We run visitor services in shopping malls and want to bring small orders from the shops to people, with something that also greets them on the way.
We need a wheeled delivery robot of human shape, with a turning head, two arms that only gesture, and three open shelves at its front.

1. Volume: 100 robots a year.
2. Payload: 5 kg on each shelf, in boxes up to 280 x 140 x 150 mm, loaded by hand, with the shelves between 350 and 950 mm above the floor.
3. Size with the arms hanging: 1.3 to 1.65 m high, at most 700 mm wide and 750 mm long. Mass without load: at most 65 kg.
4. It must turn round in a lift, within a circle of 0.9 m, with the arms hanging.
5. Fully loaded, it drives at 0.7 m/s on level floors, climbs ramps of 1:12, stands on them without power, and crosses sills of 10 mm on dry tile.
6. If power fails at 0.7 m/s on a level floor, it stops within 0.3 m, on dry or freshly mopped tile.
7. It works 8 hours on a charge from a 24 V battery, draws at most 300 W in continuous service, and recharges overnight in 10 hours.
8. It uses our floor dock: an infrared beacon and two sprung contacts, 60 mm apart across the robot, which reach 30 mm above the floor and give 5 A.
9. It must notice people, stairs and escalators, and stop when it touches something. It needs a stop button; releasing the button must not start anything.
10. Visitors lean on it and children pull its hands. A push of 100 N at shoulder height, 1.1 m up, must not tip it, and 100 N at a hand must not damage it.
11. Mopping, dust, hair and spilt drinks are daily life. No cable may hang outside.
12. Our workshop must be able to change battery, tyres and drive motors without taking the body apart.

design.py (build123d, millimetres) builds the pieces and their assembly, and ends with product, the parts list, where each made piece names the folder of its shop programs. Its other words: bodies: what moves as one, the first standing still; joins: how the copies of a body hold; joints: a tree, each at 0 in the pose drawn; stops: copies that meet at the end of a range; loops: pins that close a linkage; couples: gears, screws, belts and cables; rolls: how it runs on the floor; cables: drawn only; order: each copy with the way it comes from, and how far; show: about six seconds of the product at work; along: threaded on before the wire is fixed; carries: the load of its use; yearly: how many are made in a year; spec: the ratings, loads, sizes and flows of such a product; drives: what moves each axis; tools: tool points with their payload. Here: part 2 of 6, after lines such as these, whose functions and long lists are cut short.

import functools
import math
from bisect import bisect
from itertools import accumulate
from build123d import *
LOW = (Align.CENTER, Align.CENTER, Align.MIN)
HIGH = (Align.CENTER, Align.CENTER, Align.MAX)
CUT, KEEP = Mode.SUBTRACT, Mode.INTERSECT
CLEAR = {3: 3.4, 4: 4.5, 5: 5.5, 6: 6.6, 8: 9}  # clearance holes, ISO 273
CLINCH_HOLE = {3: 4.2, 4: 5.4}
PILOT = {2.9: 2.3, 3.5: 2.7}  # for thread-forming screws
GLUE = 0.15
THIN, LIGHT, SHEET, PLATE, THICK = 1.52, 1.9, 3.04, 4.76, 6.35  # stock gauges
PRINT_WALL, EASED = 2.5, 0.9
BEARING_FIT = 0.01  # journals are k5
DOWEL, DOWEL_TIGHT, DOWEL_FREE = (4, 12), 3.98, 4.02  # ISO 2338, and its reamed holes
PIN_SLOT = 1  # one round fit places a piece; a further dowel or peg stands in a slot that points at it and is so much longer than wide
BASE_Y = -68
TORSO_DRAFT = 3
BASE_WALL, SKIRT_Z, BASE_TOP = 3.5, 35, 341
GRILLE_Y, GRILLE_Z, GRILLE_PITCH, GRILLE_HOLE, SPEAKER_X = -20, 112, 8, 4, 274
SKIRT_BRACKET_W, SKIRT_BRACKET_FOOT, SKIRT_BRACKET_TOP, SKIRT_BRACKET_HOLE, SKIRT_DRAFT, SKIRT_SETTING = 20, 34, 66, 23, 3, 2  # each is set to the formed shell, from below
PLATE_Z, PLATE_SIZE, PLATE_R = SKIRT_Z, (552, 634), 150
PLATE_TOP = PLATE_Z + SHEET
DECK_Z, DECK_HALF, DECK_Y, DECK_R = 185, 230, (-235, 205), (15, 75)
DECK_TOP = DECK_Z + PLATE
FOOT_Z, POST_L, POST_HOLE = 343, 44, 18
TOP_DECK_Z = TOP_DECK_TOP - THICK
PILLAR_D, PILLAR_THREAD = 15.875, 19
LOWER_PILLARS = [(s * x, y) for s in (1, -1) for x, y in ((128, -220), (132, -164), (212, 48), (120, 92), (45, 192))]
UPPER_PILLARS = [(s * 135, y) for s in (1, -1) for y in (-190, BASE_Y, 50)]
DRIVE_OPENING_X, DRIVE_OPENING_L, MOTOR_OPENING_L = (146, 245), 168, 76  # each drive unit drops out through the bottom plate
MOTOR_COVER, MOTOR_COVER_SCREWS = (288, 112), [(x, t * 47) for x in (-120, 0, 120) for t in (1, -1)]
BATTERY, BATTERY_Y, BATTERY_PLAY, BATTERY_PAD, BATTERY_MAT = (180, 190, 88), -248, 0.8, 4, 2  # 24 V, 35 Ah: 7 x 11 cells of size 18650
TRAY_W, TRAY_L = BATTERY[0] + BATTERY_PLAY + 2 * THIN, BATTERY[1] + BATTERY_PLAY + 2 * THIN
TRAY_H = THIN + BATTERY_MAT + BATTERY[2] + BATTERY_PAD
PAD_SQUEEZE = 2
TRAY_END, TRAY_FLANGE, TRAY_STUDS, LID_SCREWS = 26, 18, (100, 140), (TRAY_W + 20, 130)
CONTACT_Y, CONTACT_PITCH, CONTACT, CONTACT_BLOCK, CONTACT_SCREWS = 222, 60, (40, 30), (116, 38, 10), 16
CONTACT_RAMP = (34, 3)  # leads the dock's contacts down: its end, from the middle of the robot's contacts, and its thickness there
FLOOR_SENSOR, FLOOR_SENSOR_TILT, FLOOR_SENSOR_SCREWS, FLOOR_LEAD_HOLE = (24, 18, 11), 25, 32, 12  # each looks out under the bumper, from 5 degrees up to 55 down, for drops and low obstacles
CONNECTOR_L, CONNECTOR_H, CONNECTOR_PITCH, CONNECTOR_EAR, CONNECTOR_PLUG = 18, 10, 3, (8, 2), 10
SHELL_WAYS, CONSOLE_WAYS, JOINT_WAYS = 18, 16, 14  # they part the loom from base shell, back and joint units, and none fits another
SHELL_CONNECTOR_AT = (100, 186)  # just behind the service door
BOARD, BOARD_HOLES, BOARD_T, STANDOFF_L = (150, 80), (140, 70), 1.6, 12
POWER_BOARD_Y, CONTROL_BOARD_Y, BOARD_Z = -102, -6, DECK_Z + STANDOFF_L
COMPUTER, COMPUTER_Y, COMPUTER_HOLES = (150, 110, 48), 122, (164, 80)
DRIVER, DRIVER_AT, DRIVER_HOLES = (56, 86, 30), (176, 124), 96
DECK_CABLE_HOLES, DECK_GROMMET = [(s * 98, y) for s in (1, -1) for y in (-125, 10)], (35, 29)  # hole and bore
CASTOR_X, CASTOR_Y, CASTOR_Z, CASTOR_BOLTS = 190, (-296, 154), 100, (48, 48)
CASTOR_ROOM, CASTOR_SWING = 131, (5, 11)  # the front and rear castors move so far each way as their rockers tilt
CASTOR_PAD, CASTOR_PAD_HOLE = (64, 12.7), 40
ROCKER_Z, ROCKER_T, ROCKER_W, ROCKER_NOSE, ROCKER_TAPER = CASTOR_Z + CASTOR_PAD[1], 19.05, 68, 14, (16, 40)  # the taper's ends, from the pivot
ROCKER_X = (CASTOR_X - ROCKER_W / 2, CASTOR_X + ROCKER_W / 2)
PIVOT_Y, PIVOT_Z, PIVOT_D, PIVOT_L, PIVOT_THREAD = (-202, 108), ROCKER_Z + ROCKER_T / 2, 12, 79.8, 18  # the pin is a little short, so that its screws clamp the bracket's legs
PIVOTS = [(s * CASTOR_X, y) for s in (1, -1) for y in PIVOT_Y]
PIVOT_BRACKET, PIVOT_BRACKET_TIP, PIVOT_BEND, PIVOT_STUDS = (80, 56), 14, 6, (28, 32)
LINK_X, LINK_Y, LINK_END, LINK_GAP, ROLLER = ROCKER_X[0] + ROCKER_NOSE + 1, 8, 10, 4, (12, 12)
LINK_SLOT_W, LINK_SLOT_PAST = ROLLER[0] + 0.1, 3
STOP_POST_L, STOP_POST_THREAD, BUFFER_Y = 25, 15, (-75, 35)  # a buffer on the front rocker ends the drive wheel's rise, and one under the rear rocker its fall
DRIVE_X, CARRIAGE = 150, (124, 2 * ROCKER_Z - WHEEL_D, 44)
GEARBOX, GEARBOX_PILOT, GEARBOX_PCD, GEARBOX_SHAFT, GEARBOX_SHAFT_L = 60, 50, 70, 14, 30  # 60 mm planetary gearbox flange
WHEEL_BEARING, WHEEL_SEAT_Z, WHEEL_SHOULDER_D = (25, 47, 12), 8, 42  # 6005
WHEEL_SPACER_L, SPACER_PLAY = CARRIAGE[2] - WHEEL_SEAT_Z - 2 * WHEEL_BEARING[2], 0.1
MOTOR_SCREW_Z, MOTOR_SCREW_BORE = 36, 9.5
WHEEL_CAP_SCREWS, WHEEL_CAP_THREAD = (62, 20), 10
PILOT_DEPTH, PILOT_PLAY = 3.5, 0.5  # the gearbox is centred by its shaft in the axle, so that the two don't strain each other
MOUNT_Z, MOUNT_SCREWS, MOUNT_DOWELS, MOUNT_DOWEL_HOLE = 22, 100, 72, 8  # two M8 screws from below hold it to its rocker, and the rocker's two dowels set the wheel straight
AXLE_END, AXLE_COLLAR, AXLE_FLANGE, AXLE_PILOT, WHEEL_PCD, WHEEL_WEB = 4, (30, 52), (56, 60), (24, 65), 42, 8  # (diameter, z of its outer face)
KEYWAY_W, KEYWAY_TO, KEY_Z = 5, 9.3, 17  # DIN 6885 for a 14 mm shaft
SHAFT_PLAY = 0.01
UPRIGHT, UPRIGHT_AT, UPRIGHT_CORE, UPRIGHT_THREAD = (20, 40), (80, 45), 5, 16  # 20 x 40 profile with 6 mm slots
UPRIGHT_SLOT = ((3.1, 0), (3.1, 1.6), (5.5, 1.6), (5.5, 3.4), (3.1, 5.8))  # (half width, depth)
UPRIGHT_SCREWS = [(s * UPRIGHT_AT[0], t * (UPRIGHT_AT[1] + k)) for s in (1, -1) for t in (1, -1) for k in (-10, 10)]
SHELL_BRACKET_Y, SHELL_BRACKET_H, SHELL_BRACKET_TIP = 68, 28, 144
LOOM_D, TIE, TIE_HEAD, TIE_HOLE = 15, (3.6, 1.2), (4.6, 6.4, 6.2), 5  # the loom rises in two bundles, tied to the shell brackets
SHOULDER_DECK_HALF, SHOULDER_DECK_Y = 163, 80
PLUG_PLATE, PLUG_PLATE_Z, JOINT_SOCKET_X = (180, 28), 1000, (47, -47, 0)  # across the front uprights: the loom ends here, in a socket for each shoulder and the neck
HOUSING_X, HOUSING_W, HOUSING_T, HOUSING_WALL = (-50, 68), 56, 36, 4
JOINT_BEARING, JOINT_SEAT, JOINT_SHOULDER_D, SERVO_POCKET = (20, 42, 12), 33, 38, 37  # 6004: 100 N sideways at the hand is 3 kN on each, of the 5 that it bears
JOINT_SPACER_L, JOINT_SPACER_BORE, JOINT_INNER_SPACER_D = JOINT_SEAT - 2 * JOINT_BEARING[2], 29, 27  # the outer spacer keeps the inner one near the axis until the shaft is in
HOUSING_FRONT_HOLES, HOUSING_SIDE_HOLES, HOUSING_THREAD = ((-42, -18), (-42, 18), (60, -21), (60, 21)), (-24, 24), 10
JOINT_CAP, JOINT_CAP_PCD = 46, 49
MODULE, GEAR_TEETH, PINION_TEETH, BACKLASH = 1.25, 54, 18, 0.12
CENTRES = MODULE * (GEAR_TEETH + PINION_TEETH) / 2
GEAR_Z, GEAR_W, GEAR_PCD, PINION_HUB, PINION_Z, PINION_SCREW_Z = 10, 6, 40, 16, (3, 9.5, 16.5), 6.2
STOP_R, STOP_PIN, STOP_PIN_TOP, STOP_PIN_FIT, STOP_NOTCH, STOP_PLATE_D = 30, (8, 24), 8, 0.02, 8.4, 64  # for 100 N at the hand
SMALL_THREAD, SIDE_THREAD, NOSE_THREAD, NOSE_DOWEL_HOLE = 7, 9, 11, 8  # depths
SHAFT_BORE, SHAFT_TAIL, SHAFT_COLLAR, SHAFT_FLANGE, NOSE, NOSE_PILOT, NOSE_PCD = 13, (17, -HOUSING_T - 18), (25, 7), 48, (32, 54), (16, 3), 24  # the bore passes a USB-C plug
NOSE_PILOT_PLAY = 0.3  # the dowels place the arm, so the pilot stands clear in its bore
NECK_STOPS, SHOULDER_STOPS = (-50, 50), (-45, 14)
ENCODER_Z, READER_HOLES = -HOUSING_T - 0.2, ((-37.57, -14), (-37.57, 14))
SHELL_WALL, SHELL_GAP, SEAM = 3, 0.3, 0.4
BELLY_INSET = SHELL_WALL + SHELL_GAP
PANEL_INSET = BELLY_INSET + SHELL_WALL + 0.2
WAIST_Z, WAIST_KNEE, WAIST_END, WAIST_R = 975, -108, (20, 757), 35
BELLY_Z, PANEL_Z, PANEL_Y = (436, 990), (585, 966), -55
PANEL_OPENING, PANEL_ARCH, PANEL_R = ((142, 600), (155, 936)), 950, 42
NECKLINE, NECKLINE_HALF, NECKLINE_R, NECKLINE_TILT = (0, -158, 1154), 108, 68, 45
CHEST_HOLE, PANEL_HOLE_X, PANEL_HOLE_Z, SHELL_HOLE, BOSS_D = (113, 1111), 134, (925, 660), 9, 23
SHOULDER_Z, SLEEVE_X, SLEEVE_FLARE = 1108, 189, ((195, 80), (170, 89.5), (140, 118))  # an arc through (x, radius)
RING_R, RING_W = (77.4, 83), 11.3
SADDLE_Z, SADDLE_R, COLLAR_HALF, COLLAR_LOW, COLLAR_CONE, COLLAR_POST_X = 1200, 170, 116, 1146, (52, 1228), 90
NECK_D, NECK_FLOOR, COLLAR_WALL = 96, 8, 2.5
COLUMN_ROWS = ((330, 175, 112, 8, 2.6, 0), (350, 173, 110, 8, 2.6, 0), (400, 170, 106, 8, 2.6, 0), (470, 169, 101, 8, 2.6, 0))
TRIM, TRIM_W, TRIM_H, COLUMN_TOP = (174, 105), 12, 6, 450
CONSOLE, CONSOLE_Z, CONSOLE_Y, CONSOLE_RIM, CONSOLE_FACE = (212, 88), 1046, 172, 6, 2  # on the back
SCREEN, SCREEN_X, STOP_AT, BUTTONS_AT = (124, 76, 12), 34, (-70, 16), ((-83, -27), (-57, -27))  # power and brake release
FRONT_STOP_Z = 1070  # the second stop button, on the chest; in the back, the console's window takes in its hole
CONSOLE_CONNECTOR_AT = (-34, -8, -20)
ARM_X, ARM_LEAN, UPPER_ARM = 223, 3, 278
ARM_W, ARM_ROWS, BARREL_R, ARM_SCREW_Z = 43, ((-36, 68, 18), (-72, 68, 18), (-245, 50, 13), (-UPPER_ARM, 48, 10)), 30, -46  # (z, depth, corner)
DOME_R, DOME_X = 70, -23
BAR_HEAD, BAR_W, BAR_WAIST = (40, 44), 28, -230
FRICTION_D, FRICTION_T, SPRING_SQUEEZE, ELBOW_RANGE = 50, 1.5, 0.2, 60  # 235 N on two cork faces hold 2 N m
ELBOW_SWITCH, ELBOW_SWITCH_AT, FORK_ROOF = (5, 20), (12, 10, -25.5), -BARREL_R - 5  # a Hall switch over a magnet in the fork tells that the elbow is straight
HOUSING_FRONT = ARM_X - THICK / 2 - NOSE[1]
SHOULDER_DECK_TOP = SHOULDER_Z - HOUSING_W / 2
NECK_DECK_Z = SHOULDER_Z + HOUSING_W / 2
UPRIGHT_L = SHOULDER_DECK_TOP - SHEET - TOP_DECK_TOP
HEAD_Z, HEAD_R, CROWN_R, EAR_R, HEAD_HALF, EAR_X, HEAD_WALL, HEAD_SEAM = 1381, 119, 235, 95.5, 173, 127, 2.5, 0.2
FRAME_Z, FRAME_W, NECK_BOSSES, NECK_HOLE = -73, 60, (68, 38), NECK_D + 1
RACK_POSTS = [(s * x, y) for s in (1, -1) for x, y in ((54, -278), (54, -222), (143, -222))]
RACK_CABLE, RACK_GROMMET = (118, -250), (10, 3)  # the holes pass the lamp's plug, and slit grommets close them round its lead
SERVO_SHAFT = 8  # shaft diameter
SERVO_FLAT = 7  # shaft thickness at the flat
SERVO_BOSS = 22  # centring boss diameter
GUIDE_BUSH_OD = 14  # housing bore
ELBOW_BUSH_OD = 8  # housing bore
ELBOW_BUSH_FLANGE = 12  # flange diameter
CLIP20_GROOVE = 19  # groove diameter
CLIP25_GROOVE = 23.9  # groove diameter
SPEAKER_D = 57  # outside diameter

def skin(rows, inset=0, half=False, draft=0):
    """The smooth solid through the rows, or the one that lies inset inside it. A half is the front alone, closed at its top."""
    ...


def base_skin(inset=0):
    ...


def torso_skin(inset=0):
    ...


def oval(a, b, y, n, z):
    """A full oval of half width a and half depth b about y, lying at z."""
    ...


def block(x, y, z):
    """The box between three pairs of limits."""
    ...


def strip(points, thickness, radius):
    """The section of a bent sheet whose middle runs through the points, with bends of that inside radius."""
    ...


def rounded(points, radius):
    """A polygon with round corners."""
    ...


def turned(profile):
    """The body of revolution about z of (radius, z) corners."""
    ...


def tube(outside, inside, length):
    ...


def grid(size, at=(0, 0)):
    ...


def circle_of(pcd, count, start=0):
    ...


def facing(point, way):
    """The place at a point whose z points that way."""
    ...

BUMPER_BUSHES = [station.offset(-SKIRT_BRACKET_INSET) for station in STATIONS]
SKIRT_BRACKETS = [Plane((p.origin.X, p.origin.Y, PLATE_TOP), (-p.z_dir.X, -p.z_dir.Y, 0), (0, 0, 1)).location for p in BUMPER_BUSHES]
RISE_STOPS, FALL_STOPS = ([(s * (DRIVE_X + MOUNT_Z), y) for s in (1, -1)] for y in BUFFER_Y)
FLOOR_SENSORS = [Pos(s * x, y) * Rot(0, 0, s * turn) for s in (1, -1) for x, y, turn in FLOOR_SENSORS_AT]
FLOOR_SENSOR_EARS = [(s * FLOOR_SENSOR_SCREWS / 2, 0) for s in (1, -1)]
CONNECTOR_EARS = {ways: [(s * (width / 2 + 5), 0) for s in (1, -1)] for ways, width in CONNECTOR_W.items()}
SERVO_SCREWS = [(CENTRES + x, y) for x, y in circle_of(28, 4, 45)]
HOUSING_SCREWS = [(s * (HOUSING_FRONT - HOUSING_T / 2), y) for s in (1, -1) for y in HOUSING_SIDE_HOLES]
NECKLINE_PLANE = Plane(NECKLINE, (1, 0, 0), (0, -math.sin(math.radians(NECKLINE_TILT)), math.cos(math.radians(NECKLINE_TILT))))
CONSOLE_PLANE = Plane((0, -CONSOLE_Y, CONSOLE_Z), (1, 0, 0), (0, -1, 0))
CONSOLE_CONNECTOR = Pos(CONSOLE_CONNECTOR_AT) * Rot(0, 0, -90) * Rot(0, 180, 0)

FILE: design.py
def make_skirt_bracket():
    """x points inward from the skirt, at the height of the screw."""
    t, slope, rise = PLATE, math.tan(math.radians(SKIRT_DRAFT)), BUMPER_BUSHES[0].origin.Z - PLATE_TOP
    with BuildPart() as bracket:
        leg = [(t / 2 * math.hypot(1, slope) + slope * (z - rise), z) for z in (t / 2, SKIRT_BRACKET_TOP - PLATE_TOP)]
        extrude(Plane.XZ * strip([(SKIRT_BRACKET_FOOT, t / 2), *leg], t, t), SKIRT_BRACKET_W / 2, both=True)
        with Locations((SKIRT_BRACKET_HOLE, 0, 0)):
            Cylinder(4 / 2, 3 * t, mode=CUT)
        with Locations(facing((0, 0, rise), (1, 0, -slope))):
            Cylinder(4 / 2, 4 * t, mode=CUT)
    return bracket.part


def make_speaker_ring():
    """Glued behind the right grille."""
    with BuildPart() as ring:
        with Locations(facing((SPEAKER_X - 4, GRILLE_Y, GRILLE_Z), (1, 0, 0))):
            Cylinder(SPEAKER_D / 2 + 4, 25, align=LOW)
            Cylinder(SPEAKER_D / 2 + GLUE, 4, align=LOW, mode=CUT)
            Cylinder(SPEAKER_D / 2 - 2, 25, align=LOW, mode=CUT)
        add(base_skin(BASE_WALL + GLUE), mode=KEEP)
    return ring.part


def make_left_speaker_ring():
    with BuildPart() as ring:
        add(mirror(make_speaker_ring(), Plane.YZ, mode=Mode.PRIVATE))
    return ring.part


# Chassis

def make_bottom_plate():
    with BuildPart() as plate:
        with BuildSketch():
            with Locations((0, BASE_Y)):
                RectangleRounded(*PLATE_SIZE, PLATE_R)
            for y, swing in zip(CASTOR_Y, CASTOR_SWING):
                for s in (1, -1):
                    with Locations((s * CASTOR_X, y)):
                        SlotCenterToCenter(2 * swing, CASTOR_ROOM, rotation=90, mode=CUT)
                        with Locations((s * CASTOR_ROOM / 4, math.copysign(CASTOR_ROOM / 4, y))):
                            Rectangle(CASTOR_ROOM, CASTOR_ROOM, mode=CUT)  # open to the corner
            with Locations((0, BASE_Y)):
                Rectangle(sum(DRIVE_OPENING_X), MOTOR_OPENING_L, mode=CUT)
                with GridLocations(sum(DRIVE_OPENING_X), 0, 2, 1):
                    RectangleRounded(DRIVE_OPENING_X[1] - DRIVE_OPENING_X[0], DRIVE_OPENING_L, 8, mode=CUT)
                with Locations(*MOTOR_COVER_SCREWS):
                    Circle(4 / 2, mode=CUT)
            with Locations((0, 95)):
                RectangleRounded(150, 130, 30, mode=CUT)  # lets air in under the computer
            with Locations((0, CONTACT_Y - 8)), GridLocations(CONTACT_PITCH, 0, 2, 1):
                SlotOverall(36, 20, rotation=90, mode=CUT)  # clear of the contacts' nuts and terminals
            with Locations(*LOWER_PILLARS, *FALL_STOPS):
                Circle(CLEAR[6] / 2, mode=CUT)
            with Locations(*FLOOR_SENSORS):
                Circle(FLOOR_LEAD_HOLE / 2, mode=CUT)
                with Locations(*FLOOR_SENSOR_EARS):
                    Circle(3 / 2, mode=CUT)
            with Locations(*grid(TRAY_STUDS, (0, BATTERY_Y))):
                Circle(CLEAR[4] / 2, mode=CUT)
            with Locations(*[Pos(0, 0, -PLATE_TOP) * at * Pos(SKIRT_BRACKET_HOLE, 0) for at in SKIRT_BRACKETS]):
                SlotCenterToCenter(2 * SKIRT_SETTING, CLEAR[4], mode=CUT)
            with Locations((0, CONTACT_Y - CONTACT_SCREWS / 2), (0, CONTACT_Y + CONTACT_SCREWS / 2)):
                Circle(3 / 2, mode=CUT)
        extrude(amount=SHEET)
    return plate.part


def make_motor_cover():
    """Shuts the bottom plate under both motors, and ties its halves together."""
    with BuildPart() as cover:
        with BuildSketch():
            RectangleRounded(*MOTOR_COVER, 8)
            with Locations(*MOTOR_COVER_SCREWS):
                Circle(CLEAR[4] / 2, mode=CUT)
        extrude(amount=LIGHT)
    return cover.part


def pillar(length):
    with BuildPart() as post:
        Cylinder(PILLAR_D / 2, length, align=LOW)
        chamfer(post.edges().filter_by(GeomType.CIRCLE), 0.5)
        with Locations(facing((0, 0, length), (0, 0, -1)), Location()):
            add(tapped(6, PILLAR_THREAD), mode=CUT)
    return post.part


def tapped(d, depth):
    """A blind tapped hole along +z: the thread, and the tap drill's hole beyond it."""
    pitch = {3: 0.5, 4: 0.7, 5: 0.8, 6: 1}[d]
    core, end = (d - pitch) / 2, depth + 3 * pitch
    return turned([(0, 0), (d / 2, 0), (d / 2, depth), (core, depth), (core, end), (0, end + 0.6 * core)])


def make_lower_pillar():
    return pillar(DECK_Z - PLATE_TOP)


def make_upper_pillar():
    return pillar(TOP_DECK_Z - DECK_TOP)


def make_post():
    return pillar(POST_L)


def make_middle_deck():
    with BuildPart() as deck:
        with BuildSketch() as outline:
            with Locations((0, sum(DECK_Y) / 2)):
                Rectangle(2 * DECK_HALF, DECK_Y[1] - DECK_Y[0])
            for end, radius in zip((0, -1), DECK_R):
                fillet(outline.vertices().group_by(Axis.Y)[end], radius)
            with Locations((0, BATTERY_Y)):
                RectangleRounded(TRAY_W + 2 * TRAY_FLANGE, TRAY_L, 12, mode=CUT)  # the battery lifts into this, and then slides out through the hatch
            with Locations(*DECK_CABLE_HOLES):
                Circle(DECK_GROMMET[0] / 2, mode=CUT)
            with Locations(*LOWER_PILLARS, *UPPER_PILLARS, *RISE_STOPS):
                Circle(CLEAR[6] / 2, mode=CUT)
            with Locations(*PIVOTS), GridLocations(*PIVOT_STUDS, 2, 2):
                Circle(6 / 2, mode=CUT)
            with Locations(SHELL_CONNECTOR_AT), Locations(*CONNECTOR_EARS[SHELL_WAYS]):
                Circle(3 / 2, mode=CUT)
            with Locations(*grid(BOARD_HOLES, (0, POWER_BOARD_Y)), *grid(BOARD_HOLES, (0, CONTROL_BOARD_Y))):
                Circle(CLINCH_HOLE[3] / 2, mode=CUT)
            with Locations(*grid(COMPUTER_HOLES, (0, COMPUTER_Y)), *grid((2 * DRIVER_AT[0], DRIVER_HOLES), (0, DRIVER_AT[1]))):
                Circle(4 / 2, mode=CUT)
        extrude(amount=PLATE)
    return deck.part


def make_top_deck():
    half = [(160, 78), (160, -245), (75, -300)]
    with BuildPart() as deck:
        with BuildSketch():
            add(rounded([*half, *[(-x, y) for x, y in half[::-1]]], 24))
            RectangleRounded(110, 100, 15, mode=CUT)  # the loom rises here
            with Locations((0, -135)):
                RectangleRounded(200, 100, 25, mode=CUT)
            with Locations(*UPPER_PILLARS, *UPRIGHT_SCREWS, *RACK_POSTS):
                Circle(CLEAR[6] / 2, mode=CUT)
            with Locations(RACK_CABLE):
                Circle(RACK_GROMMET[0] / 2, mode=CUT)
        extrude(amount=THICK)
    return deck.part


def make_battery_tray():
    t, x, y = THIN, TRAY_W / 2 - THIN / 2, TRAY_L / 2 - THIN / 2
    side = [(x + TRAY_FLANGE, TRAY_H - t / 2), (x, TRAY_H - t / 2), (x, t / 2)]
    with BuildPart() as tray:
        extrude(Plane.XZ * strip([*side, *[(-u, z) for u, z in side[::-1]]], t, t), TRAY_L / 2 - 2 * t, both=True)
        extrude(Plane.YZ * strip([(y, TRAY_END), (y, t / 2), (-y, t / 2), (-y, TRAY_END)], t, t), TRAY_W / 2 - 2 * t - 1, both=True)
        with GridLocations(*TRAY_STUDS, 2, 2):
            Hole(4 / 2)
        with GridLocations(*LID_SCREWS, 2, 2):
            Hole(CLINCH_HOLE[4] / 2)
    return tray.part


def make_battery_lid():
    with BuildPart() as lid:
        with BuildSketch():
            RectangleRounded(TRAY_W + 2 * TRAY_FLANGE, LID_SCREWS[1] + 30, 8)
            with GridLocations(*LID_SCREWS, 2, 2):
                Circle(CLEAR[4] / 2, mode=CUT)
        extrude(amount=THIN)
    return lid.part


def make_battery_pad():
    with BuildPart() as pad:
        with BuildSketch():
            RectangleRounded(BATTERY[0] - 20, LID_SCREWS[1], 10)
        extrude(amount=BATTERY_PAD + PAD_SQUEEZE)  # squeezed by a third, it presses the pack down
    return pad.part


def make_battery_mat():
    with BuildPart() as mat:
        with BuildSketch():
            RectangleRounded(BATTERY[0] - 8, BATTERY[1] - 8, 10)
        extrude(amount=BATTERY_MAT)
    return mat.part


def make_contact_block():
    with BuildPart() as holder:
        with BuildSketch():
            RectangleRounded(*CONTACT_BLOCK[:2], 6)
            with GridLocations(CONTACT_PITCH, 0, 2, 1):
                Circle(CLEAR[4] / 2, mode=CUT)
            with GridLocations(0, CONTACT_SCREWS, 1, 2):
                Circle(CLEAR[3] / 2, mode=CUT)
        extrude(amount=-CONTACT_BLOCK[2])
        with BuildSketch(Plane.XY.offset(-CONTACT_BLOCK[2])):
            with GridLocations(CONTACT_PITCH, 0, 2, 1):
                RectangleRounded(CONTACT[0] + 0.6, CONTACT[1] + 0.6, 4.3)
        extrude(amount=1, mode=CUT)
        edge, low, (end, tip) = CONTACT[1] / 2 + 0.3, 1 - CONTACT_BLOCK[2] - SHEET, CONTACT_RAMP
        with BuildSketch(Plane.YZ):  # the ramp ends level with the contacts' faces
            Polygon((edge, 0), (edge, low), (edge + 1, low), (end, -tip), (end, 0), align=None)
        extrude(amount=CONTACT_BLOCK[0] / 2 - 6, both=True)
    return holder.part


def make_charging_contact():
    with BuildPart() as contact:
        with BuildSketch():
            RectangleRounded(*CONTACT, 4)
            Circle(4 / 2, mode=CUT)
        extrude(amount=SHEET)
    return contact.part


# Suspension

def rocker_outline(end, link_corners):
    """The right front (0) or rear (1) rocker from above: wide from the castor to the pivot, and half as wide past the tyre. The left one is the same, turned over."""
    way, (inner, outer) = (1, -1)[end], ROCKER_X
    tip = CASTOR_Y[end] - way * CASTOR_PAD[0] / 2
    with BuildSketch() as outline:
        add(rounded([(inner, tip), (outer, tip), (outer, PIVOT_Y[end] + way * ROCKER_TAPER[0]), (CASTOR_X, PIVOT_Y[end] + way * ROCKER_TAPER[1]), *link_corners][::way], 2))
        with Locations((CASTOR_X, CASTOR_Y[end])):
            Circle(CASTOR_PAD_HOLE / 2, mode=CUT)
            with GridLocations(*CASTOR_BOLTS, 2, 2):
                Circle(6 / 2, mode=CUT)
    return outline.sketch


def make_front_rocker():
    tail, notch = LINK_Y + LINK_END, LINK_Y - LINK_END - LINK_GAP
    with BuildPart() as rocker:
        extrude(rocker_outline(0, [(CASTOR_X, tail), (LINK_X, tail), (LINK_X, notch), (ROCKER_X[0], notch)]), ROCKER_T)
        for d, pitch in ((8, MOUNT_SCREWS), (DOWEL_TIGHT, MOUNT_DOWELS)):
            with Locations((DRIVE_X + MOUNT_Z, BASE_Y)), GridLocations(0, pitch, 1, 2):
                Hole(d / 2)
        with Locations(RISE_STOPS[0], across(LINK_Y, ROCKER_T / 2, LINK_X)):
            Hole(6 / 2)
        with Locations(across(PIVOT_Y[0], ROCKER_T / 2, CASTOR_X)):
            Hole(GUIDE_BUSH_OD / 2)
    return rocker.part


def rear_rocker_blank():
    """Before its slot is milled."""
    nose, notch, side = LINK_Y - LINK_END, LINK_Y + LINK_END + LINK_GAP, ROCKER_X[0] + ROCKER_NOSE
    with BuildPart() as rocker:
        extrude(rocker_outline(1, [(CASTOR_X, notch), (side, notch), (side, nose), (ROCKER_X[0], nose)]), ROCKER_T)
        with Locations(across(PIVOT_Y[1], ROCKER_T / 2, CASTOR_X)):
            Hole(GUIDE_BUSH_OD / 2)
    return rocker.part


def make_rear_rocker():
    with BuildPart() as rocker:
        add(rear_rocker_blank())
        with BuildSketch(Plane.YZ.offset(ROCKER_X[0])):
            with Locations((LINK_Y - LINK_END, ROCKER_T / 2)):
                SlotCenterToCenter(2 * (LINK_END + LINK_SLOT_PAST), LINK_SLOT_W)
        extrude(amount=ROCKER_NOSE, mode=CUT)
    return rocker.part


def make_castor_pad():
    with BuildPart() as pad:
        with BuildSketch():
            RectangleRounded(CASTOR_PAD[0], CASTOR_PAD[0], 6)
            Circle(CASTOR_PAD_HOLE / 2, mode=CUT)
            with GridLocations(*CASTOR_BOLTS, 2, 2):
                Circle(CLEAR[6] / 2, mode=CUT)
        extrude(amount=CASTOR_PAD[1])
    return pad.part


def make_pivot_bracket():
    """z = 0 lies against the middle deck, and the legs hang from it."""
    x, eye = (PIVOT_BRACKET[0] - PLATE) / 2, DECK_Z - PIVOT_Z
    tip = eye + PIVOT_BRACKET_TIP
    with BuildPart() as bracket:
        extrude(Plane.XZ * strip([(x, tip), (x, PLATE / 2), (-x, PLATE / 2), (-x, tip)], PLATE, PIVOT_BEND), PIVOT_BRACKET[1] / 2, both=True)
        chamfer(bracket.edges().filter_by(Axis.X).group_by(Axis.Z)[-1], PIVOT_BRACKET_TIP)
        with GridLocations(*PIVOT_STUDS, 2, 2):
            Hole(CLEAR[6] / 2)
        with Locations(across(z=eye)):
            Hole(PIVOT_D / 2)
    return bracket.part


def make_stop_post():
    with BuildPart() as post:
        Cylinder(PILLAR_D / 2, STOP_POST_L, align=LOW)
        chamfer(post.edges().filter_by(GeomType.CIRCLE), 0.5)
        add(tapped(6, STOP_POST_THREAD), mode=CUT)
    return post.part

# Drive unit

def make_carriage():
    with BuildPart() as carriage:
        Box(*CARRIAGE, align=LOW)
        top, seat, room = CARRIAGE[2], WHEEL_BEARING[1] / 2, (GEARBOX_PILOT + PILOT_PLAY) / 2
        add(turned([(0, 0), (room, 0), (room, PILOT_DEPTH), (WHEEL_SHOULDER_D / 2, PILOT_DEPTH), (WHEEL_SHOULDER_D / 2, WHEEL_SEAT_Z), (seat, WHEEL_SEAT_Z), (seat, top - 0.5), (seat + 0.5, top), (0, top)]), mode=CUT)
        with Locations(*[(x, y, top) for x, y in circle_of(GEARBOX_PCD, 4, 45)]):
            CounterBoreHole(CLEAR[5] / 2, MOTOR_SCREW_BORE / 2, top - MOTOR_SCREW_Z)
        with Locations(*[facing((x, y, top), (0, 0, -1)) for x, y in grid(WHEEL_CAP_SCREWS)]):
            add(tapped(4, WHEEL_CAP_THREAD), mode=CUT)
        with Locations(*[facing((s * MOUNT_SCREWS / 2, 0, MOUNT_Z), (0, 1, 0)) for s in (1, -1)]):
            Hole(CLEAR[8] / 2)
        with Locations(facing((MOUNT_DOWELS / 2, CARRIAGE[1] / 2, MOUNT_Z), (0, -1, 0))):
            add(turned([(0, 0), (DOWEL_FREE / 2, 0), (DOWEL_FREE / 2, MOUNT_DOWEL_HOLE), (0, MOUNT_DOWEL_HOLE + 0.3 * DOWEL_FREE)]), mode=CUT)
        with BuildSketch(Plane.XZ.offset(-CARRIAGE[1] / 2)):
            with Locations((-MOUNT_DOWELS / 2, MOUNT_Z)):
                SlotCenterToCenter(PIN_SLOT, DOWEL_FREE)
        extrude(amount=MOUNT_DOWEL_HOLE, mode=CUT)
    return carriage.part


def make_wheel_cap():
    with BuildPart() as cap:
        with BuildSketch():
            Circle(WHEEL_BEARING[1] / 2 + 3)
            RectangleRounded(WHEEL_CAP_SCREWS[0] + 14, WHEEL_CAP_SCREWS[1] + 14, 6)
            Circle(WHEEL_SHOULDER_D / 2, mode=CUT)
            with GridLocations(*WHEEL_CAP_SCREWS, 2, 2):
                Circle(CLEAR[4] / 2, mode=CUT)
        extrude(amount=LIGHT)
    return cap.part


def make_wheel_spacer():
    return tube(WHEEL_BEARING[1] - 2 * SPACER_PLAY, WHEEL_SHOULDER_D, WHEEL_SPACER_L)


def make_wheel_inner_spacer():
    return tube(AXLE_COLLAR[0], WHEEL_BEARING[0] + SPACER_PLAY, WHEEL_SPACER_L)


def axle_profile():
    """From the inner end to the outer."""
    journal = (WHEEL_BEARING[0] + BEARING_FIT) / 2
    return [(journal - 0.5, AXLE_END), (journal, AXLE_END + 0.5), (journal, CARRIAGE[2]), (AXLE_COLLAR[0] / 2, CARRIAGE[2]), (AXLE_COLLAR[0] / 2, AXLE_COLLAR[1]), (AXLE_FLANGE[0] / 2 - 0.5, AXLE_COLLAR[1]),
            (AXLE_FLANGE[0] / 2, AXLE_COLLAR[1] + 0.5), (AXLE_FLANGE[0] / 2, AXLE_FLANGE[1]), (AXLE_PILOT[0] / 2, AXLE_FLANGE[1]), (AXLE_PILOT[0] / 2, AXLE_PILOT[1] - 0.5), (AXLE_PILOT[0] / 2 - 0.5, AXLE_PILOT[1])]


def make_axle():
    with BuildPart() as axle:
        add(turned([(GEARBOX_SHAFT / 2, AXLE_END), *axle_profile(), (GEARBOX_SHAFT / 2, AXLE_PILOT[1])]))
        with Locations((0, 0, WHEEL_SEAT_Z - 1.3)):
            add(tube(40, CLIP25_GROOVE, 1.3), mode=CUT)  # DIN 471 groove
        add(block((0, KEYWAY_TO), (-KEYWAY_W / 2, KEYWAY_W / 2), (0, 100)), mode=CUT)
        with PolarLocations(WHEEL_PCD / 2, 4, 45):
            Cylinder(5 / 2, 200, mode=CUT)
    return axle.part


# Spine

def upright_section():
    """The outline's corners, and the corners of the void in its middle."""
    x, y = UPRIGHT[0] / 2, UPRIGHT[1] / 2
    slot = [*((-w, d) for w, d in UPRIGHT_SLOT), *((w, d) for w, d in UPRIGHT_SLOT[::-1])]
    half = [(x - 1, -y), (x, 1 - y), *((x - d, at + w) for at in (-y / 2, y / 2) for w, d in slot), (x, y - 1), (x - 1, y), *((-w, y - d) for w, d in slot)]
    return [*half, *((-u, -v) for u, v in half)], [(8, -2.8), (8, 2.8), (3, 5.5), (-3, 5.5), (-8, 2.8), (-8, -2.8), (-3, -5.5), (3, -5.5)]


def make_upright():
    outline, void = upright_section()
    with BuildPart() as upright:
        with BuildSketch():
            Polygon(*outline, align=None)
            Polygon(*void, align=None, mode=CUT)
            with GridLocations(0, UPRIGHT[1] / 2, 1, 2):
                Circle(UPRIGHT_CORE / 2, mode=CUT)
        extrude(amount=UPRIGHT_L)
        with Locations((0, 0, 0), (0, 0, UPRIGHT_L)), GridLocations(0, UPRIGHT[1] / 2, 1, 2):
            Cylinder(6 / 2, 2 * UPRIGHT_THREAD, mode=CUT)
    return upright.part


def make_shell_bracket():
    x, y = UPRIGHT_AT[0] + UPRIGHT[0] / 2 + SHEET / 2, SHELL_BRACKET_Y - SHEET / 2
    with BuildPart() as bracket:
        extrude(strip([(SHELL_BRACKET_TIP, y), (x, y), (x, -y), (SHELL_BRACKET_TIP, -y)], SHEET, SHEET), SHELL_BRACKET_H / 2, both=True)
        with Locations(*[facing((x, t * (UPRIGHT_AT[1] - 10), 0), (1, 0, 0)) for t in (1, -1)]):
            Hole(CLEAR[5] / 2)
        with Locations(*[facing((x, t * (LOOM_D + TIE[1]) / 2, 0), (1, 0, 0)) for t in (1, -1)]):
            Hole(TIE_HOLE / 2)
        with Locations(facing((PANEL_HOLE_X, 0, 0), (0, 1, 0))):
            Cylinder(CLINCH_HOLE[4] / 2, 200, mode=CUT)
    return bracket.part


def make_plug_plate():
    with BuildPart() as plate:
        with BuildSketch():
            RectangleRounded(*PLUG_PLATE, 4)
            with GridLocations(2 * UPRIGHT_AT[0], 0, 2, 1):
                Circle(CLEAR[5] / 2, mode=CUT)
            with Locations(*[(x, 0) for x in JOINT_SOCKET_X]), Locations(*CONNECTOR_EARS[JOINT_WAYS]):
                Circle(3 / 2, mode=CUT)
        extrude(amount=SHEET)
    return plate.part


def make_shoulder_deck():
    y, hole_z = SHOULDER_DECK_Y - SHEET / 2, CHEST_HOLE[1] - SHOULDER_DECK_TOP + SHEET
    with BuildPart() as deck:
        extrude(Plane.YZ * strip([(y, hole_z + 9), (y, SHEET / 2), (-y, SHEET / 2), (-y, hole_z + 9)], SHEET, SHEET), SHOULDER_DECK_HALF, both=True)
        with BuildSketch():
            with Locations((0, 4)):
                RectangleRounded(120, 124, 14)
            with Locations(*UPRIGHT_SCREWS):
                Circle(CLEAR[6] / 2)
            with Locations(*HOUSING_SCREWS):
                Circle(CLEAR[4] / 2)
        extrude(amount=SHEET, mode=CUT)
        with Locations(*[facing((s * CHEST_HOLE[0], 0, hole_z), (0, 1, 0)) for s in (1, -1)]):
            Cylinder(CLINCH_HOLE[4] / 2, 200, mode=CUT)
    return deck.part


def make_neck_deck():
    half = [(SHOULDER_DECK_HALF, -34), (SHOULDER_DECK_HALF, 34), (30, 72), (30, -54)]
    with BuildPart() as deck:
        with BuildSketch():
            add(rounded([half[3], *half[:3], *[(-x, y) for x, y in (half[2], half[1], half[0], half[3])]], 8))
            with BuildSketch(mode=CUT):
                Circle(MODULE * GEAR_TEETH / 2 + 3)
                with Locations((0, CENTRES)):
                    Circle(18)
            with Locations(*HOUSING_SCREWS, *[(-y, x) for x, y in HOUSING_FRONT_HOLES], (COLLAR_POST_X, 0), (-COLLAR_POST_X, 0)):
                Circle(CLEAR[4] / 2, mode=CUT)
        extrude(amount=PLATE)
    return deck.part


# Joint unit

def make_joint_housing():
    seat = JOINT_BEARING[1] / 2
    with BuildPart() as housing:
        add(block(HOUSING_X, (-HOUSING_W / 2, HOUSING_W / 2), (-HOUSING_T, 0)))
        add(turned([(0, 0), (seat + 0.5, 0), (seat, -0.5), (seat, -JOINT_SEAT), (JOINT_SHOULDER_D / 2, -JOINT_SEAT), (JOINT_SHOULDER_D / 2, -HOUSING_T), (0, -HOUSING_T)]), mode=CUT)
        with Locations(facing((CENTRES, 0, -HOUSING_T), (0, 0, -1))):
            CounterBoreHole(SERVO_BOSS / 2 + 0.05, SERVO_POCKET / 2, HOUSING_T - HOUSING_WALL)
        with Locations(*SERVO_SCREWS):
            Cylinder(CLEAR[3] / 2, 2 * HOUSING_WALL, mode=CUT)
        with Locations((-STOP_R, 0)):
            Hole((STOP_PIN[0] - STOP_PIN_FIT) / 2)
        for d, depth, places in ((3, SMALL_THREAD, [facing((*p, 0), (0, 0, -1)) for p in circle_of(JOINT_CAP_PCD, 4, 45)]),
                                 (4, HOUSING_THREAD, [facing((*p, 0), (0, 0, -1)) for p in HOUSING_FRONT_HOLES]),
                                 (3, SMALL_THREAD, [facing((*p, -HOUSING_T), (0, 0, 1)) for p in READER_HOLES]),
                                 (4, SIDE_THREAD, [facing((x, t * HOUSING_W / 2, -HOUSING_T / 2), (0, -t, 0)) for x in HOUSING_SIDE_HOLES for t in (1, -1)])):
            with Locations(*places):
                add(tapped(d, depth), mode=CUT)
    return housing.part


def make_joint_cap():
    with BuildPart() as cap:
        with BuildSketch():
            RectangleRounded(JOINT_CAP, JOINT_CAP, 6)
            Circle(JOINT_SHOULDER_D / 2, mode=CUT)
            with PolarLocations(JOINT_CAP_PCD / 2, 4, 45):
                Circle(CLEAR[3] / 2, mode=CUT)
        extrude(amount=THIN)
    return cap.part


def make_joint_spacer():
    return tube(JOINT_BEARING[1] - 2 * SPACER_PLAY, JOINT_SPACER_BORE, JOINT_SPACER_L)


def make_joint_inner_spacer():
    return tube(JOINT_INNER_SPACER_D, JOINT_BEARING[0] + SPACER_PLAY, JOINT_SPACER_L)


def joint_shaft_profile():
    """From the encoder's end to the nose."""
    tail, journal, nose, tip = SHAFT_TAIL[0] / 2 - SHAFT_PLAY, (JOINT_BEARING[0] + BEARING_FIT) / 2, NOSE[0] / 2 - 0.02, NOSE[1] + NOSE_PILOT[1]
    pilot = (NOSE_PILOT[0] - NOSE_PILOT_PLAY) / 2
    return [(tail - 0.5, SHAFT_TAIL[1]), (tail, SHAFT_TAIL[1] + 0.5), (tail, ENCODER_Z), (journal - 0.5, ENCODER_Z), (journal, ENCODER_Z + 0.5), (journal, 0), (SHAFT_COLLAR[0] / 2, 0), (SHAFT_COLLAR[0] / 2, SHAFT_COLLAR[1]),
            (SHAFT_FLANGE / 2, SHAFT_COLLAR[1]), (SHAFT_FLANGE / 2, GEAR_Z), (nose, GEAR_Z), (nose, NOSE[1] - 0.5), (nose - 0.5, NOSE[1]), (pilot, NOSE[1]), (pilot, tip - 0.5), (pilot - 0.5, tip)]


def make_joint_shaft():
    profile = joint_shaft_profile()
    with BuildPart() as shaft:
        add(turned([(SHAFT_BORE / 2, profile[0][1]), *profile, (SHAFT_BORE / 2, profile[-1][1])]))
        with Locations((0, 0, -JOINT_SEAT - 1.3)):
            add(tube(30, CLIP20_GROOVE, 1.3), mode=CUT)  # DIN 471 groove
        with PolarLocations(GEAR_PCD / 2, 4, 45):
            Cylinder(CLEAR[3] / 2, 2 * GEAR_Z, mode=CUT)
        with Locations(*[facing((*p, NOSE[1]), (0, 0, -1)) for p in circle_of(NOSE_PCD, 4, 45)]):
            add(tapped(4, NOSE_THREAD), mode=CUT)
        with PolarLocations(GEAR_PCD / 2, 2):
            Cylinder(DOWEL_TIGHT / 2, 2 * GEAR_Z, mode=CUT)
        with Locations(*[facing((*p, NOSE[1]), (0, 0, -1)) for p in circle_of(NOSE_PCD, 2)]):
            add(turned([(0, 0), (DOWEL_TIGHT / 2, 0), (DOWEL_TIGHT / 2, NOSE_DOWEL_HOLE), (0, NOSE_DOWEL_HOLE + 0.3 * DOWEL_TIGHT)]), mode=CUT)
    return shaft.part


def stop_plate_blank(stops, lean=0):
    """Before its holes are machined. The ends of its notch meet the stop pin."""
    with BuildPart() as plate:
        with BuildSketch():
            Circle(STOP_PLATE_D / 2)
            SlotArc(Edge.make_circle(STOP_R, start_angle=180 - lean + stops[0], end_angle=180 - lean + stops[1]), STOP_NOTCH, mode=CUT)
            Circle(SHAFT_COLLAR[0] / 2 + 0.15, mode=CUT)
        extrude(amount=SHEET)
    return plate.part


def stop_plate(stops, lean=0):
    """Behind the shaft's flange: the gear's screws and dowels go into it. The dowel next to the notch bears most, and has the round hole."""
    with BuildPart() as plate:
        add(stop_plate_blank(stops, lean))
        with BuildSketch():
            with PolarLocations(GEAR_PCD / 2, 4, 45):
                Circle(3 / 2)
            with Locations((-GEAR_PCD / 2, 0)):
                Circle(DOWEL_FREE / 2)
            with Locations((GEAR_PCD / 2, 0)):
                SlotCenterToCenter(PIN_SLOT, DOWEL_FREE)
        extrude(amount=SHEET, mode=CUT)
    return plate.part


def make_shoulder_stop_plate():
    """The right one; the left is turned over."""
    return stop_plate(SHOULDER_STOPS, ARM_LEAN)


def make_neck_stop_plate():
    return stop_plate(NECK_STOPS)


def teeth(count):
    """An involute spur gear's outline, 20 degrees, with a tooth on +x."""
    pitch = MODULE * count / 2
    base, tip, root = pitch * math.cos(math.radians(20)), pitch + MODULE, pitch - 1.25 * MODULE
    involute = lambda r: math.tan(a := math.acos(min(base / r, 1))) - a
    half = lambda r: math.pi / 2 / count - BACKLASH / 2 / pitch + involute(pitch) - involute(r)
    at = lambda r, a: Vector(r * math.cos(a), r * math.sin(a))
    start, edges = max(root, base), []
    for k in range(count):
        a, step = 2 * math.pi * k / count, 2 * math.pi / count
        for side in (-1, 1):
            edges.append(Edge.make_three_point_arc(*(at(r, a + side * half(r)) for r in (start, (start + tip) / 2, tip))))
            if start > root:
                edges.append(Edge.make_line(at(root, a + side * half(root)), at(start, a + side * half(root))))
        edges.append(Edge.make_three_point_arc(at(tip, a - half(tip)), at(tip, a), at(tip, a + half(tip))))
        edges.append(Edge.make_three_point_arc(at(root, a + half(root)), at(root, a + step / 2), at(root, a + step - half(root))))
    return Face(Wire(edges))


def make_joint_gear():
    """Its bore centres it, so both dowels stand in slots."""
    with BuildPart() as gear:
        extrude(teeth(GEAR_TEETH), GEAR_W, dir=(0, 0, 1))
        Hole(NOSE[0] / 2)
        with PolarLocations(GEAR_PCD / 2, 4, 45):
            Hole(CLEAR[3] / 2)
        with BuildSketch():
            with PolarLocations(GEAR_PCD / 2, 2):
                SlotCenterToCenter(PIN_SLOT, DOWEL_FREE)
        extrude(amount=GEAR_W, mode=CUT)
    return gear.part


def pinion_bore():
    """Fits the servo's shaft and its flat."""
    with BuildSketch() as bore:
        Circle(SERVO_SHAFT / 2 + 2 * SHAFT_PLAY)
        with Locations((SERVO_FLAT - SERVO_SHAFT / 2 + 2 * SHAFT_PLAY, 0)):
            Rectangle(SERVO_SHAFT, SERVO_SHAFT, align=(Align.MIN, Align.CENTER), mode=CUT)
    return bore.sketch


def make_pinion():
    low, face, top = PINION_Z
    with BuildPart() as pinion:
        extrude(Pos(0, 0, face) * teeth(PINION_TEETH), top - face, dir=(0, 0, 1))
        with Locations((0, 0, low)):
            Cylinder(PINION_HUB / 2, face - low, align=LOW)
        extrude(pinion_bore(), top, mode=CUT)
        with Locations(facing((0, 0, PINION_SCREW_Z), (1, 0, 0))):
            Cylinder(3 / 2, PINION_HUB, align=LOW, mode=CUT)
    return pinion.part


# Torso

def sleeve(side, inset=0):
    """The flared neck on which a shoulder ring sits."""
    flare = Edge.make_three_point_arc(*[(side * x, r) for x, r in SLEEVE_FLARE])
    points = [p + (p - flare.arc_center).normalized() * inset for p in (flare @ 0, flare @ 0.5, flare @ 1)]
    section = Face(Wire([Edge.make_three_point_arc(*points), *Wire.make_polygon([points[2], (points[2].X, 0), (points[0].X, 0), points[0]], close=False).edges()]))
    return Pos(0, 0, SHOULDER_Z) * Solid.revolve(section, 360, Axis.X)


def waist_line(start=-200):
    """The white shell's lower edge, seen from the side."""
    with BuildLine(Plane.YZ) as line:
        FilletPolyline((start, WAIST_Z), (WAIST_KNEE, WAIST_Z), WAIST_END, radius=WAIST_R)
    return line.wire()


def neckline():
    with BuildLine(NECKLINE_PLANE) as line:
        FilletPolyline((-NECKLINE_HALF, 200), (-NECKLINE_HALF, 0), (NECKLINE_HALF, 0), (NECKLINE_HALF, 200), radius=NECKLINE_R)
    return line.wire()


@functools.cache
def chest_blank():
    """The white shell as it is formed."""
    with BuildPart() as shell:
        add([torso_skin(), sleeve(1), sleeve(-1)])
        add(block((-SLEEVE_X, SLEEVE_X), (-300, -SEAM), (WAIST_END[1] + 30, 1300)), mode=KEEP)
        add(torso_skin(SHELL_WALL), mode=CUT)
        add([sleeve(side, SHELL_WALL) for side in (1, -1)], mode=CUT)
    return shell.part


@functools.cache
def front_stop_place():
    """On the chest, above the rack; z points outward."""
    spot, way = min(torso_skin().find_intersection_points(Axis((0, 0, FRONT_STOP_Z), (0, -1, 0))), key=lambda hit: hit[0].Y)
    return Plane(spot, (1, 0, 0), way).location


@functools.cache
def make_chest():
    waist, neck = waist_line(), neckline()
    with BuildPart() as shell:
        add(chest_blank())
        extrude(Face(Wire([*waist.edges(), *Wire.make_polygon([waist @ 1, (0, -200, WAIST_END[1]), waist @ 0], close=False).edges()])), 200, both=True, mode=CUT)
        extrude(Face(Wire([*neck.edges(), Edge.make_line(neck @ 1, neck @ 0)])), 200, both=True, mode=CUT)
        with Locations(*[facing((s * CHEST_HOLE[0], -130, CHEST_HOLE[1]), (0, -1, 0)) for s in (1, -1)]):
            Cylinder(SHELL_HOLE / 2, 50, align=LOW, mode=CUT)
        with Locations(front_stop_place()):
            Cylinder(22.3 / 2, 20, mode=CUT)
    return shell.part


def console_outline(grow=0):
    """Seen from outside, about the console's middle."""
    with BuildSketch() as outline:
        RectangleRounded(CONSOLE[0] + 2 * grow, CONSOLE[1] + 2 * grow, 14 + grow)
    return outline.sketch


def make_back():
    """The chest's shape with a window for the console; it is turned round in the robot."""
    with BuildPart() as shell:
        add(make_chest())
        extrude(Plane((0, -120, CONSOLE_Z), (1, 0, 0), (0, -1, 0)) * console_outline(), 60, mode=CUT)
    return shell.part


def make_console():
    """Drawn on the chest's side."""
    face = CONSOLE_PLANE
    with BuildPart() as console:
        extrude(face * console_outline(CONSOLE_RIM), -40)
        fillet(console.faces().sort_by(Axis.Y)[0].edges(), 3)
        add(torso_skin(-GLUE), mode=CUT)
        extrude(face * console_outline(-0.4), -30)
        extrude(face.offset(-CONSOLE_FACE) * console_outline(-0.4 - PRINT_WALL), -40, mode=CUT)
        with BuildSketch(face):
            with Locations((SCREEN_X, 0)):
                RectangleRounded(SCREEN[0] - 12, SCREEN[1] - 10, 2)
            with Locations(STOP_AT):
                Circle(22.3 / 2)
            with Locations(*BUTTONS_AT):
                Circle(16.2 / 2)
        extrude(amount=-CONSOLE_FACE, mode=CUT)
        with Locations(face.location * CONSOLE_CONNECTOR), Locations(*CONNECTOR_EARS[CONSOLE_WAYS]):
            Cylinder(CONNECTOR_EAR[0] / 2, -CONSOLE_CONNECTOR_AT[2] - CONSOLE_FACE, align=HIGH)
            Cylinder(PILOT[2.9] / 2, 10, align=HIGH, mode=CUT)
    return console.part


def panel_outline():
    (low_x, low_z), (high_x, high_z) = PANEL_OPENING
    with BuildSketch(Plane.XZ) as outline:
        with BuildLine():
            Polyline((-high_x, high_z), (-low_x, low_z), (low_x, low_z), (high_x, high_z))
            ThreePointArc((high_x, high_z), (0, PANEL_ARCH), (-high_x, high_z))
        make_face()
        fillet(outline.vertices(), PANEL_R)
    return outline.sketch


def belly_blank():
    with BuildPart() as shell:
        add(torso_skin(BELLY_INSET))
        add(block((-300, 300), (-300, -SEAM), BELLY_Z), mode=KEEP)
        add(torso_skin(BELLY_INSET + SHELL_WALL), mode=CUT)
    return shell.part


def make_belly():
    with BuildPart() as shell:
        add(belly_blank())
        extrude(panel_outline(), 200, dir=(0, -1, 0), mode=CUT)
    return shell.part


def make_belly_panel():
    with BuildPart() as panel:
        add(torso_skin(PANEL_INSET))
        add(block((-300, 300), (-300, PANEL_Y), PANEL_Z), mode=KEEP)
        add(torso_skin(PANEL_INSET + SHELL_WALL), mode=CUT)
        with Locations(*[facing((s * PANEL_HOLE_X, 0, z), (0, -1, 0)) for s in (1, -1) for z in PANEL_HOLE_Z]):
            Cylinder(SHELL_HOLE / 2, 200, align=LOW, mode=CUT)
    return panel.part


def shell_mount(x, y, z, inset):
    """Two screw bosses on a bridge, glued behind a shell."""
    with BuildPart() as mount:
        add(block((-x, x), (-y - 5, -y), (z - 6, z + 6)))
        with Locations(*[facing((s * x, -y, z), (0, -1, 0)) for s in (1, -1)]):
            Cylinder(BOSS_D / 2, 110, align=LOW)
            Cylinder(CLEAR[4] / 2, 110, align=LOW, mode=CUT)
            with Locations((0, 0, 4)):
                Cylinder(SHELL_HOLE / 2 - 0.2, 110, align=LOW, mode=CUT)
        add(torso_skin(inset + SHELL_WALL + GLUE), mode=KEEP)
    return mount.part


def make_chest_mount():
    return shell_mount(CHEST_HOLE[0], SHOULDER_DECK_Y, CHEST_HOLE[1], 0)


def make_upper_panel_mount():
    return shell_mount(PANEL_HOLE_X, SHELL_BRACKET_Y, PANEL_HOLE_Z[0], PANEL_INSET)


def make_lower_panel_mount():
    return shell_mount(PANEL_HOLE_X, SHELL_BRACKET_Y, PANEL_HOLE_Z[1], PANEL_INSET)


def saddle(grow=0):
    return Solid.make_cylinder(SADDLE_R + grow, 500, Plane((0, -250, SADDLE_Z + SADDLE_R), z_dir=(0, 1, 0)))


def collar_body(inset=0):
    """The collar's outside, or what lies inset inside it, before it is trimmed."""
    radius, top = COLLAR_CONE
    with BuildPart() as body:
        add(torso_skin(BELLY_INSET + inset))
        add(block((-300, 300), (-300, 0), (COLLAR_LOW - 10 - inset, 1300)), mode=KEEP)
        mirror(about=Plane.XZ)
        add(saddle(inset), mode=CUT)
        with Locations((0, 0, top - 40 - inset)):
            Cone(radius + 46 - 0.4 * inset, radius - 0.4 * inset, 40, align=LOW)
    return body.part


def make_collar():
    with BuildPart() as collar:
        add(collar_body())
        add(block((-COLLAR_HALF, COLLAR_HALF), (-300, 300), (COLLAR_LOW, 1300)), mode=KEEP)
        add(collar_body(COLLAR_WALL), mode=CUT)
        with Locations((0, 0, SADDLE_Z)):
            Cylinder(NECK_D / 2 + 1, 100, mode=CUT)
    return collar.part


def make_collar_post():
    """Glued under the collar by its pad, and screwed to the neck deck."""
    with BuildPart() as post:
        add(block((COLLAR_POST_X - 9, COLLAR_POST_X + 9), (-14, 14), (SADDLE_Z, 1300)) & saddle(COLLAR_WALL + 3))
        with Locations((COLLAR_POST_X, 0, NECK_DECK_Z + PLATE)):
            Cylinder(5, 100, align=LOW)
            Cylinder(PILOT[3.5] / 2, 14, align=LOW, mode=CUT)
        add(saddle(COLLAR_WALL + GLUE), mode=CUT)
    return post.part


def column_skin(inset=0):
    return skin(COLUMN_ROWS, inset, True, TORSO_DRAFT)


def make_column():
    """Its front half; the rear one is the same."""
    with BuildPart() as column:
        add(column_skin())
        add(block((-300, 300), (-300, -SEAM), (BASE_TOP + TRIM_H + 0.25, COLUMN_TOP)), mode=KEEP)
        add(column_skin(SHELL_WALL), mode=CUT)
    return column.part


def make_column_trim():
    """The blue ring at the column's foot."""
    with BuildPart() as trim:
        extrude(oval(*TRIM, 0, 2.6, 0), TRIM_H, dir=(0, 0, 1))
        extrude(oval(*(v - TRIM_W for v in TRIM), 0, 2.6, 0), TRIM_H, dir=(0, 0, 1), mode=CUT)
    return trim.part


def make_shoulder_cover():
    """Closes the sleeve; in the joint unit's coordinates."""
    start = SLEEVE_X - HOUSING_FRONT
    face, rim = start + RING_W - 0.5, RING_R[0] - 0.1
    with BuildPart() as cover:
        add(turned([(NOSE[0] / 2 + 1, face), (rim, face), (rim, start - 4), (rim - 1, start - 5), (rim - PRINT_WALL, start - 5), (rim - PRINT_WALL, face - PRINT_WALL), (NOSE[0] / 2 + 1, face - PRINT_WALL)]))
        with Locations(*HOUSING_FRONT_HOLES):
            Cylinder(5.5, face, align=LOW)
            with Locations((0, 0, face)):
                CounterBoreHole(CLEAR[4] / 2, 4, face - 4)
    return cover.part


def make_shoulder_ring():
    with BuildPart() as ring:
        add(tube(2 * RING_R[1], 2 * RING_R[0], RING_W))
        fillet(ring.edges().filter_by(GeomType.CIRCLE).group_by(SortBy.RADIUS)[-1], 2)
    return ring.part


def make_neck():
    """Stands on the neck shaft's nose, and carries the head frame."""
    height = HEAD_Z + FRAME_Z - NECK_DECK_Z - NOSE[1]
    with BuildPart() as neck:
        add(turned([(NOSE_PILOT[0] / 2 + 0.1, 0), (NECK_D / 2, 0), (NECK_D / 2, height), (NECK_D / 2 - PRINT_WALL, height), (NECK_D / 2 - PRINT_WALL, NECK_FLOOR), (NOSE_PILOT[0] / 2 + 0.1, NECK_FLOOR)]))
        with Locations(*grid(NECK_BOSSES)):
            with Locations((0, 0, height)):
                Cylinder(7.5, 24, align=HIGH)
                Hole(PILOT[3.5] / 2, 14)
        with PolarLocations(NOSE_PCD / 2, 4, 45):
            Cylinder(CLEAR[4] / 2, 2 * NECK_FLOOR, mode=CUT)
        with PolarLocations(NOSE_PCD / 2, 2, 90):
            Cylinder(DOWEL[0] / 2 + 0.12, 2 * NECK_FLOOR, mode=CUT)
    return neck.part


# Arms

def arm_loft(rows, inset=0, ruled=False):
    with BuildPart() as body:
        for z, x, width, depth, corner in rows:
            with BuildSketch(Plane((x, 0, z))):
                RectangleRounded(width - 2 * inset, depth - 2 * inset, corner - inset)
        loft(ruled=ruled)
    return body.part


def across(y=0, z=0, x=0):
    """A place whose z runs along x."""
    return Location((x, y, z), (0, 90, 0))


def arm_bar_blank():
    """Flat, before its head is machined: x across the arm, y up it."""
    half = [(BAR_W / 2, -UPPER_ARM), (BAR_W / 2, BAR_WAIST), (BAR_HEAD[0] / 2, -BAR_HEAD[1] / 2), (BAR_HEAD[0] / 2, BAR_HEAD[1] / 2)]
    with BuildPart() as bar:
        with BuildSketch() as outline:
            Polygon(*half, *[(-x, y) for x, y in half[::-1]], align=None)
            fillet(outline.vertices().group_by(Axis.Y)[-1], 8)
            with Locations((0, -UPPER_ARM)):
                Circle(BAR_W / 2)
                Circle(CLEAR[6] / 2, mode=CUT)
        extrude(amount=THICK)
    return bar.part


def make_arm_bar():
    with BuildPart() as bar:
        add(arm_bar_blank())
        with BuildSketch():
            Circle(NOSE_PILOT[0] / 2)
            with PolarLocations(NOSE_PCD / 2, 4, 45):
                Circle(CLEAR[4] / 2)
            with Locations((NOSE_PCD / 2, 0)):
                Circle(DOWEL_FREE / 2)
            with Locations((-NOSE_PCD / 2, 0)):
                SlotCenterToCenter(PIN_SLOT, DOWEL_FREE)
            with Locations((0, ARM_SCREW_Z)):
                Circle(4 / 2)
        extrude(amount=THICK, mode=CUT)
    return bar.part


def upper_arm_rows():
    return [(z, 0, ARM_W, depth, corner) for z, depth, corner in ARM_ROWS]


def make_upper_arm():
    with BuildPart() as arm:
        add(arm_loft(upper_arm_rows()[:3], ruled=True))
        add(arm_loft(upper_arm_rows()[:3], PRINT_WALL, ruled=True), mode=CUT)
        with Locations(across(z=ARM_SCREW_Z, x=ARM_W / 2)):
            Cylinder(6.5, (ARM_W - THICK) / 2, align=HIGH)
            CounterBoreHole(CLEAR[4] / 2, 4.2, (ARM_W - THICK) / 2 - 4, ARM_W / 2)
    return arm.part


def make_knuckle():
    """The upper arm's end, on the arm bar; its spigot is glued into the upper arm."""
    # a piece of its own, as the whole arm is longer than the printer's room
    z, _, width, depth, corner = upper_arm_rows()[2]
    with BuildPart() as knuckle:
        add(arm_loft(upper_arm_rows()[2:], ruled=True))
        with Locations(across(z=-UPPER_ARM)):
            Cylinder(BARREL_R, ARM_W)
        with BuildSketch(Plane.XY.offset(z)):
            RectangleRounded(width - 2 * (PRINT_WALL + GLUE), depth - 2 * (PRINT_WALL + GLUE), corner - PRINT_WALL)
        extrude(amount=6)
        add(block((-THICK / 2 - 0.15, THICK / 2 + 0.15), (-BAR_W / 2 - 0.2, BAR_W / 2 + 0.2), (-UPPER_ARM - BAR_W / 2 - 0.5, 0)), mode=CUT)
        with Locations(across(z=-UPPER_ARM)):
            Cylinder(ELBOW_BUSH_OD / 2, 2 * ARM_W, mode=CUT)
        with Locations(Pos(0, 0, -UPPER_ARM) * Pos(ELBOW_SWITCH_AT)):
            Cylinder(ELBOW_SWITCH[0] / 2 + GLUE, 100, align=LOW, mode=CUT)
    return knuckle.part


def make_shoulder_dome():
    _, depth, corner = ARM_ROWS[0]
    edge, under = BAR_HEAD[0] / 2 + 0.2, -THICK / 2 - 0.1
    with BuildPart() as dome:
        add(block((-ARM_W / 2, 100), (-100, 100), (-100, 100)))
        with Locations(across(x=DOME_X)):
            Sphere(DOME_R - PRINT_WALL, mode=CUT)
        with Locations(across(z=18, x=THICK / 2), across(z=-18, x=THICK / 2)):
            Cylinder(4, DOME_R, align=LOW)
        for side in (1, -1):  # hooks that catch behind the arm bar; their ramps let go at a pull of 50 N
            with BuildSketch():
                with BuildLine():
                    Polyline(*[(x, side * y) for x, y in ((DOME_R, edge), (under, edge), (under - 0.6, edge - 1), (under - 4, edge + 0.5), (under - 4, edge + 2.4), (DOME_R, edge + 5))], close=True)
                make_face()
            extrude(amount=12, both=True)
        with Locations(across(x=DOME_X)):
            Sphere(DOME_R, mode=KEEP)
        with BuildSketch(Plane((-ARM_W / 2, 0, -100))):
            RectangleRounded(2 * ARM_W + 0.6, depth + 0.6, corner + 0.3)
        extrude(amount=100 + ARM_ROWS[0][0] + 0.5, mode=CUT)
    return dome.part

def make_friction_washer():
    with BuildPart() as washer:
        with BuildSketch():
            Circle(FRICTION_D / 2)
            Circle(ELBOW_BUSH_FLANGE / 2 + 0.3, mode=CUT)
        extrude(amount=FRICTION_T)
    return washer.part
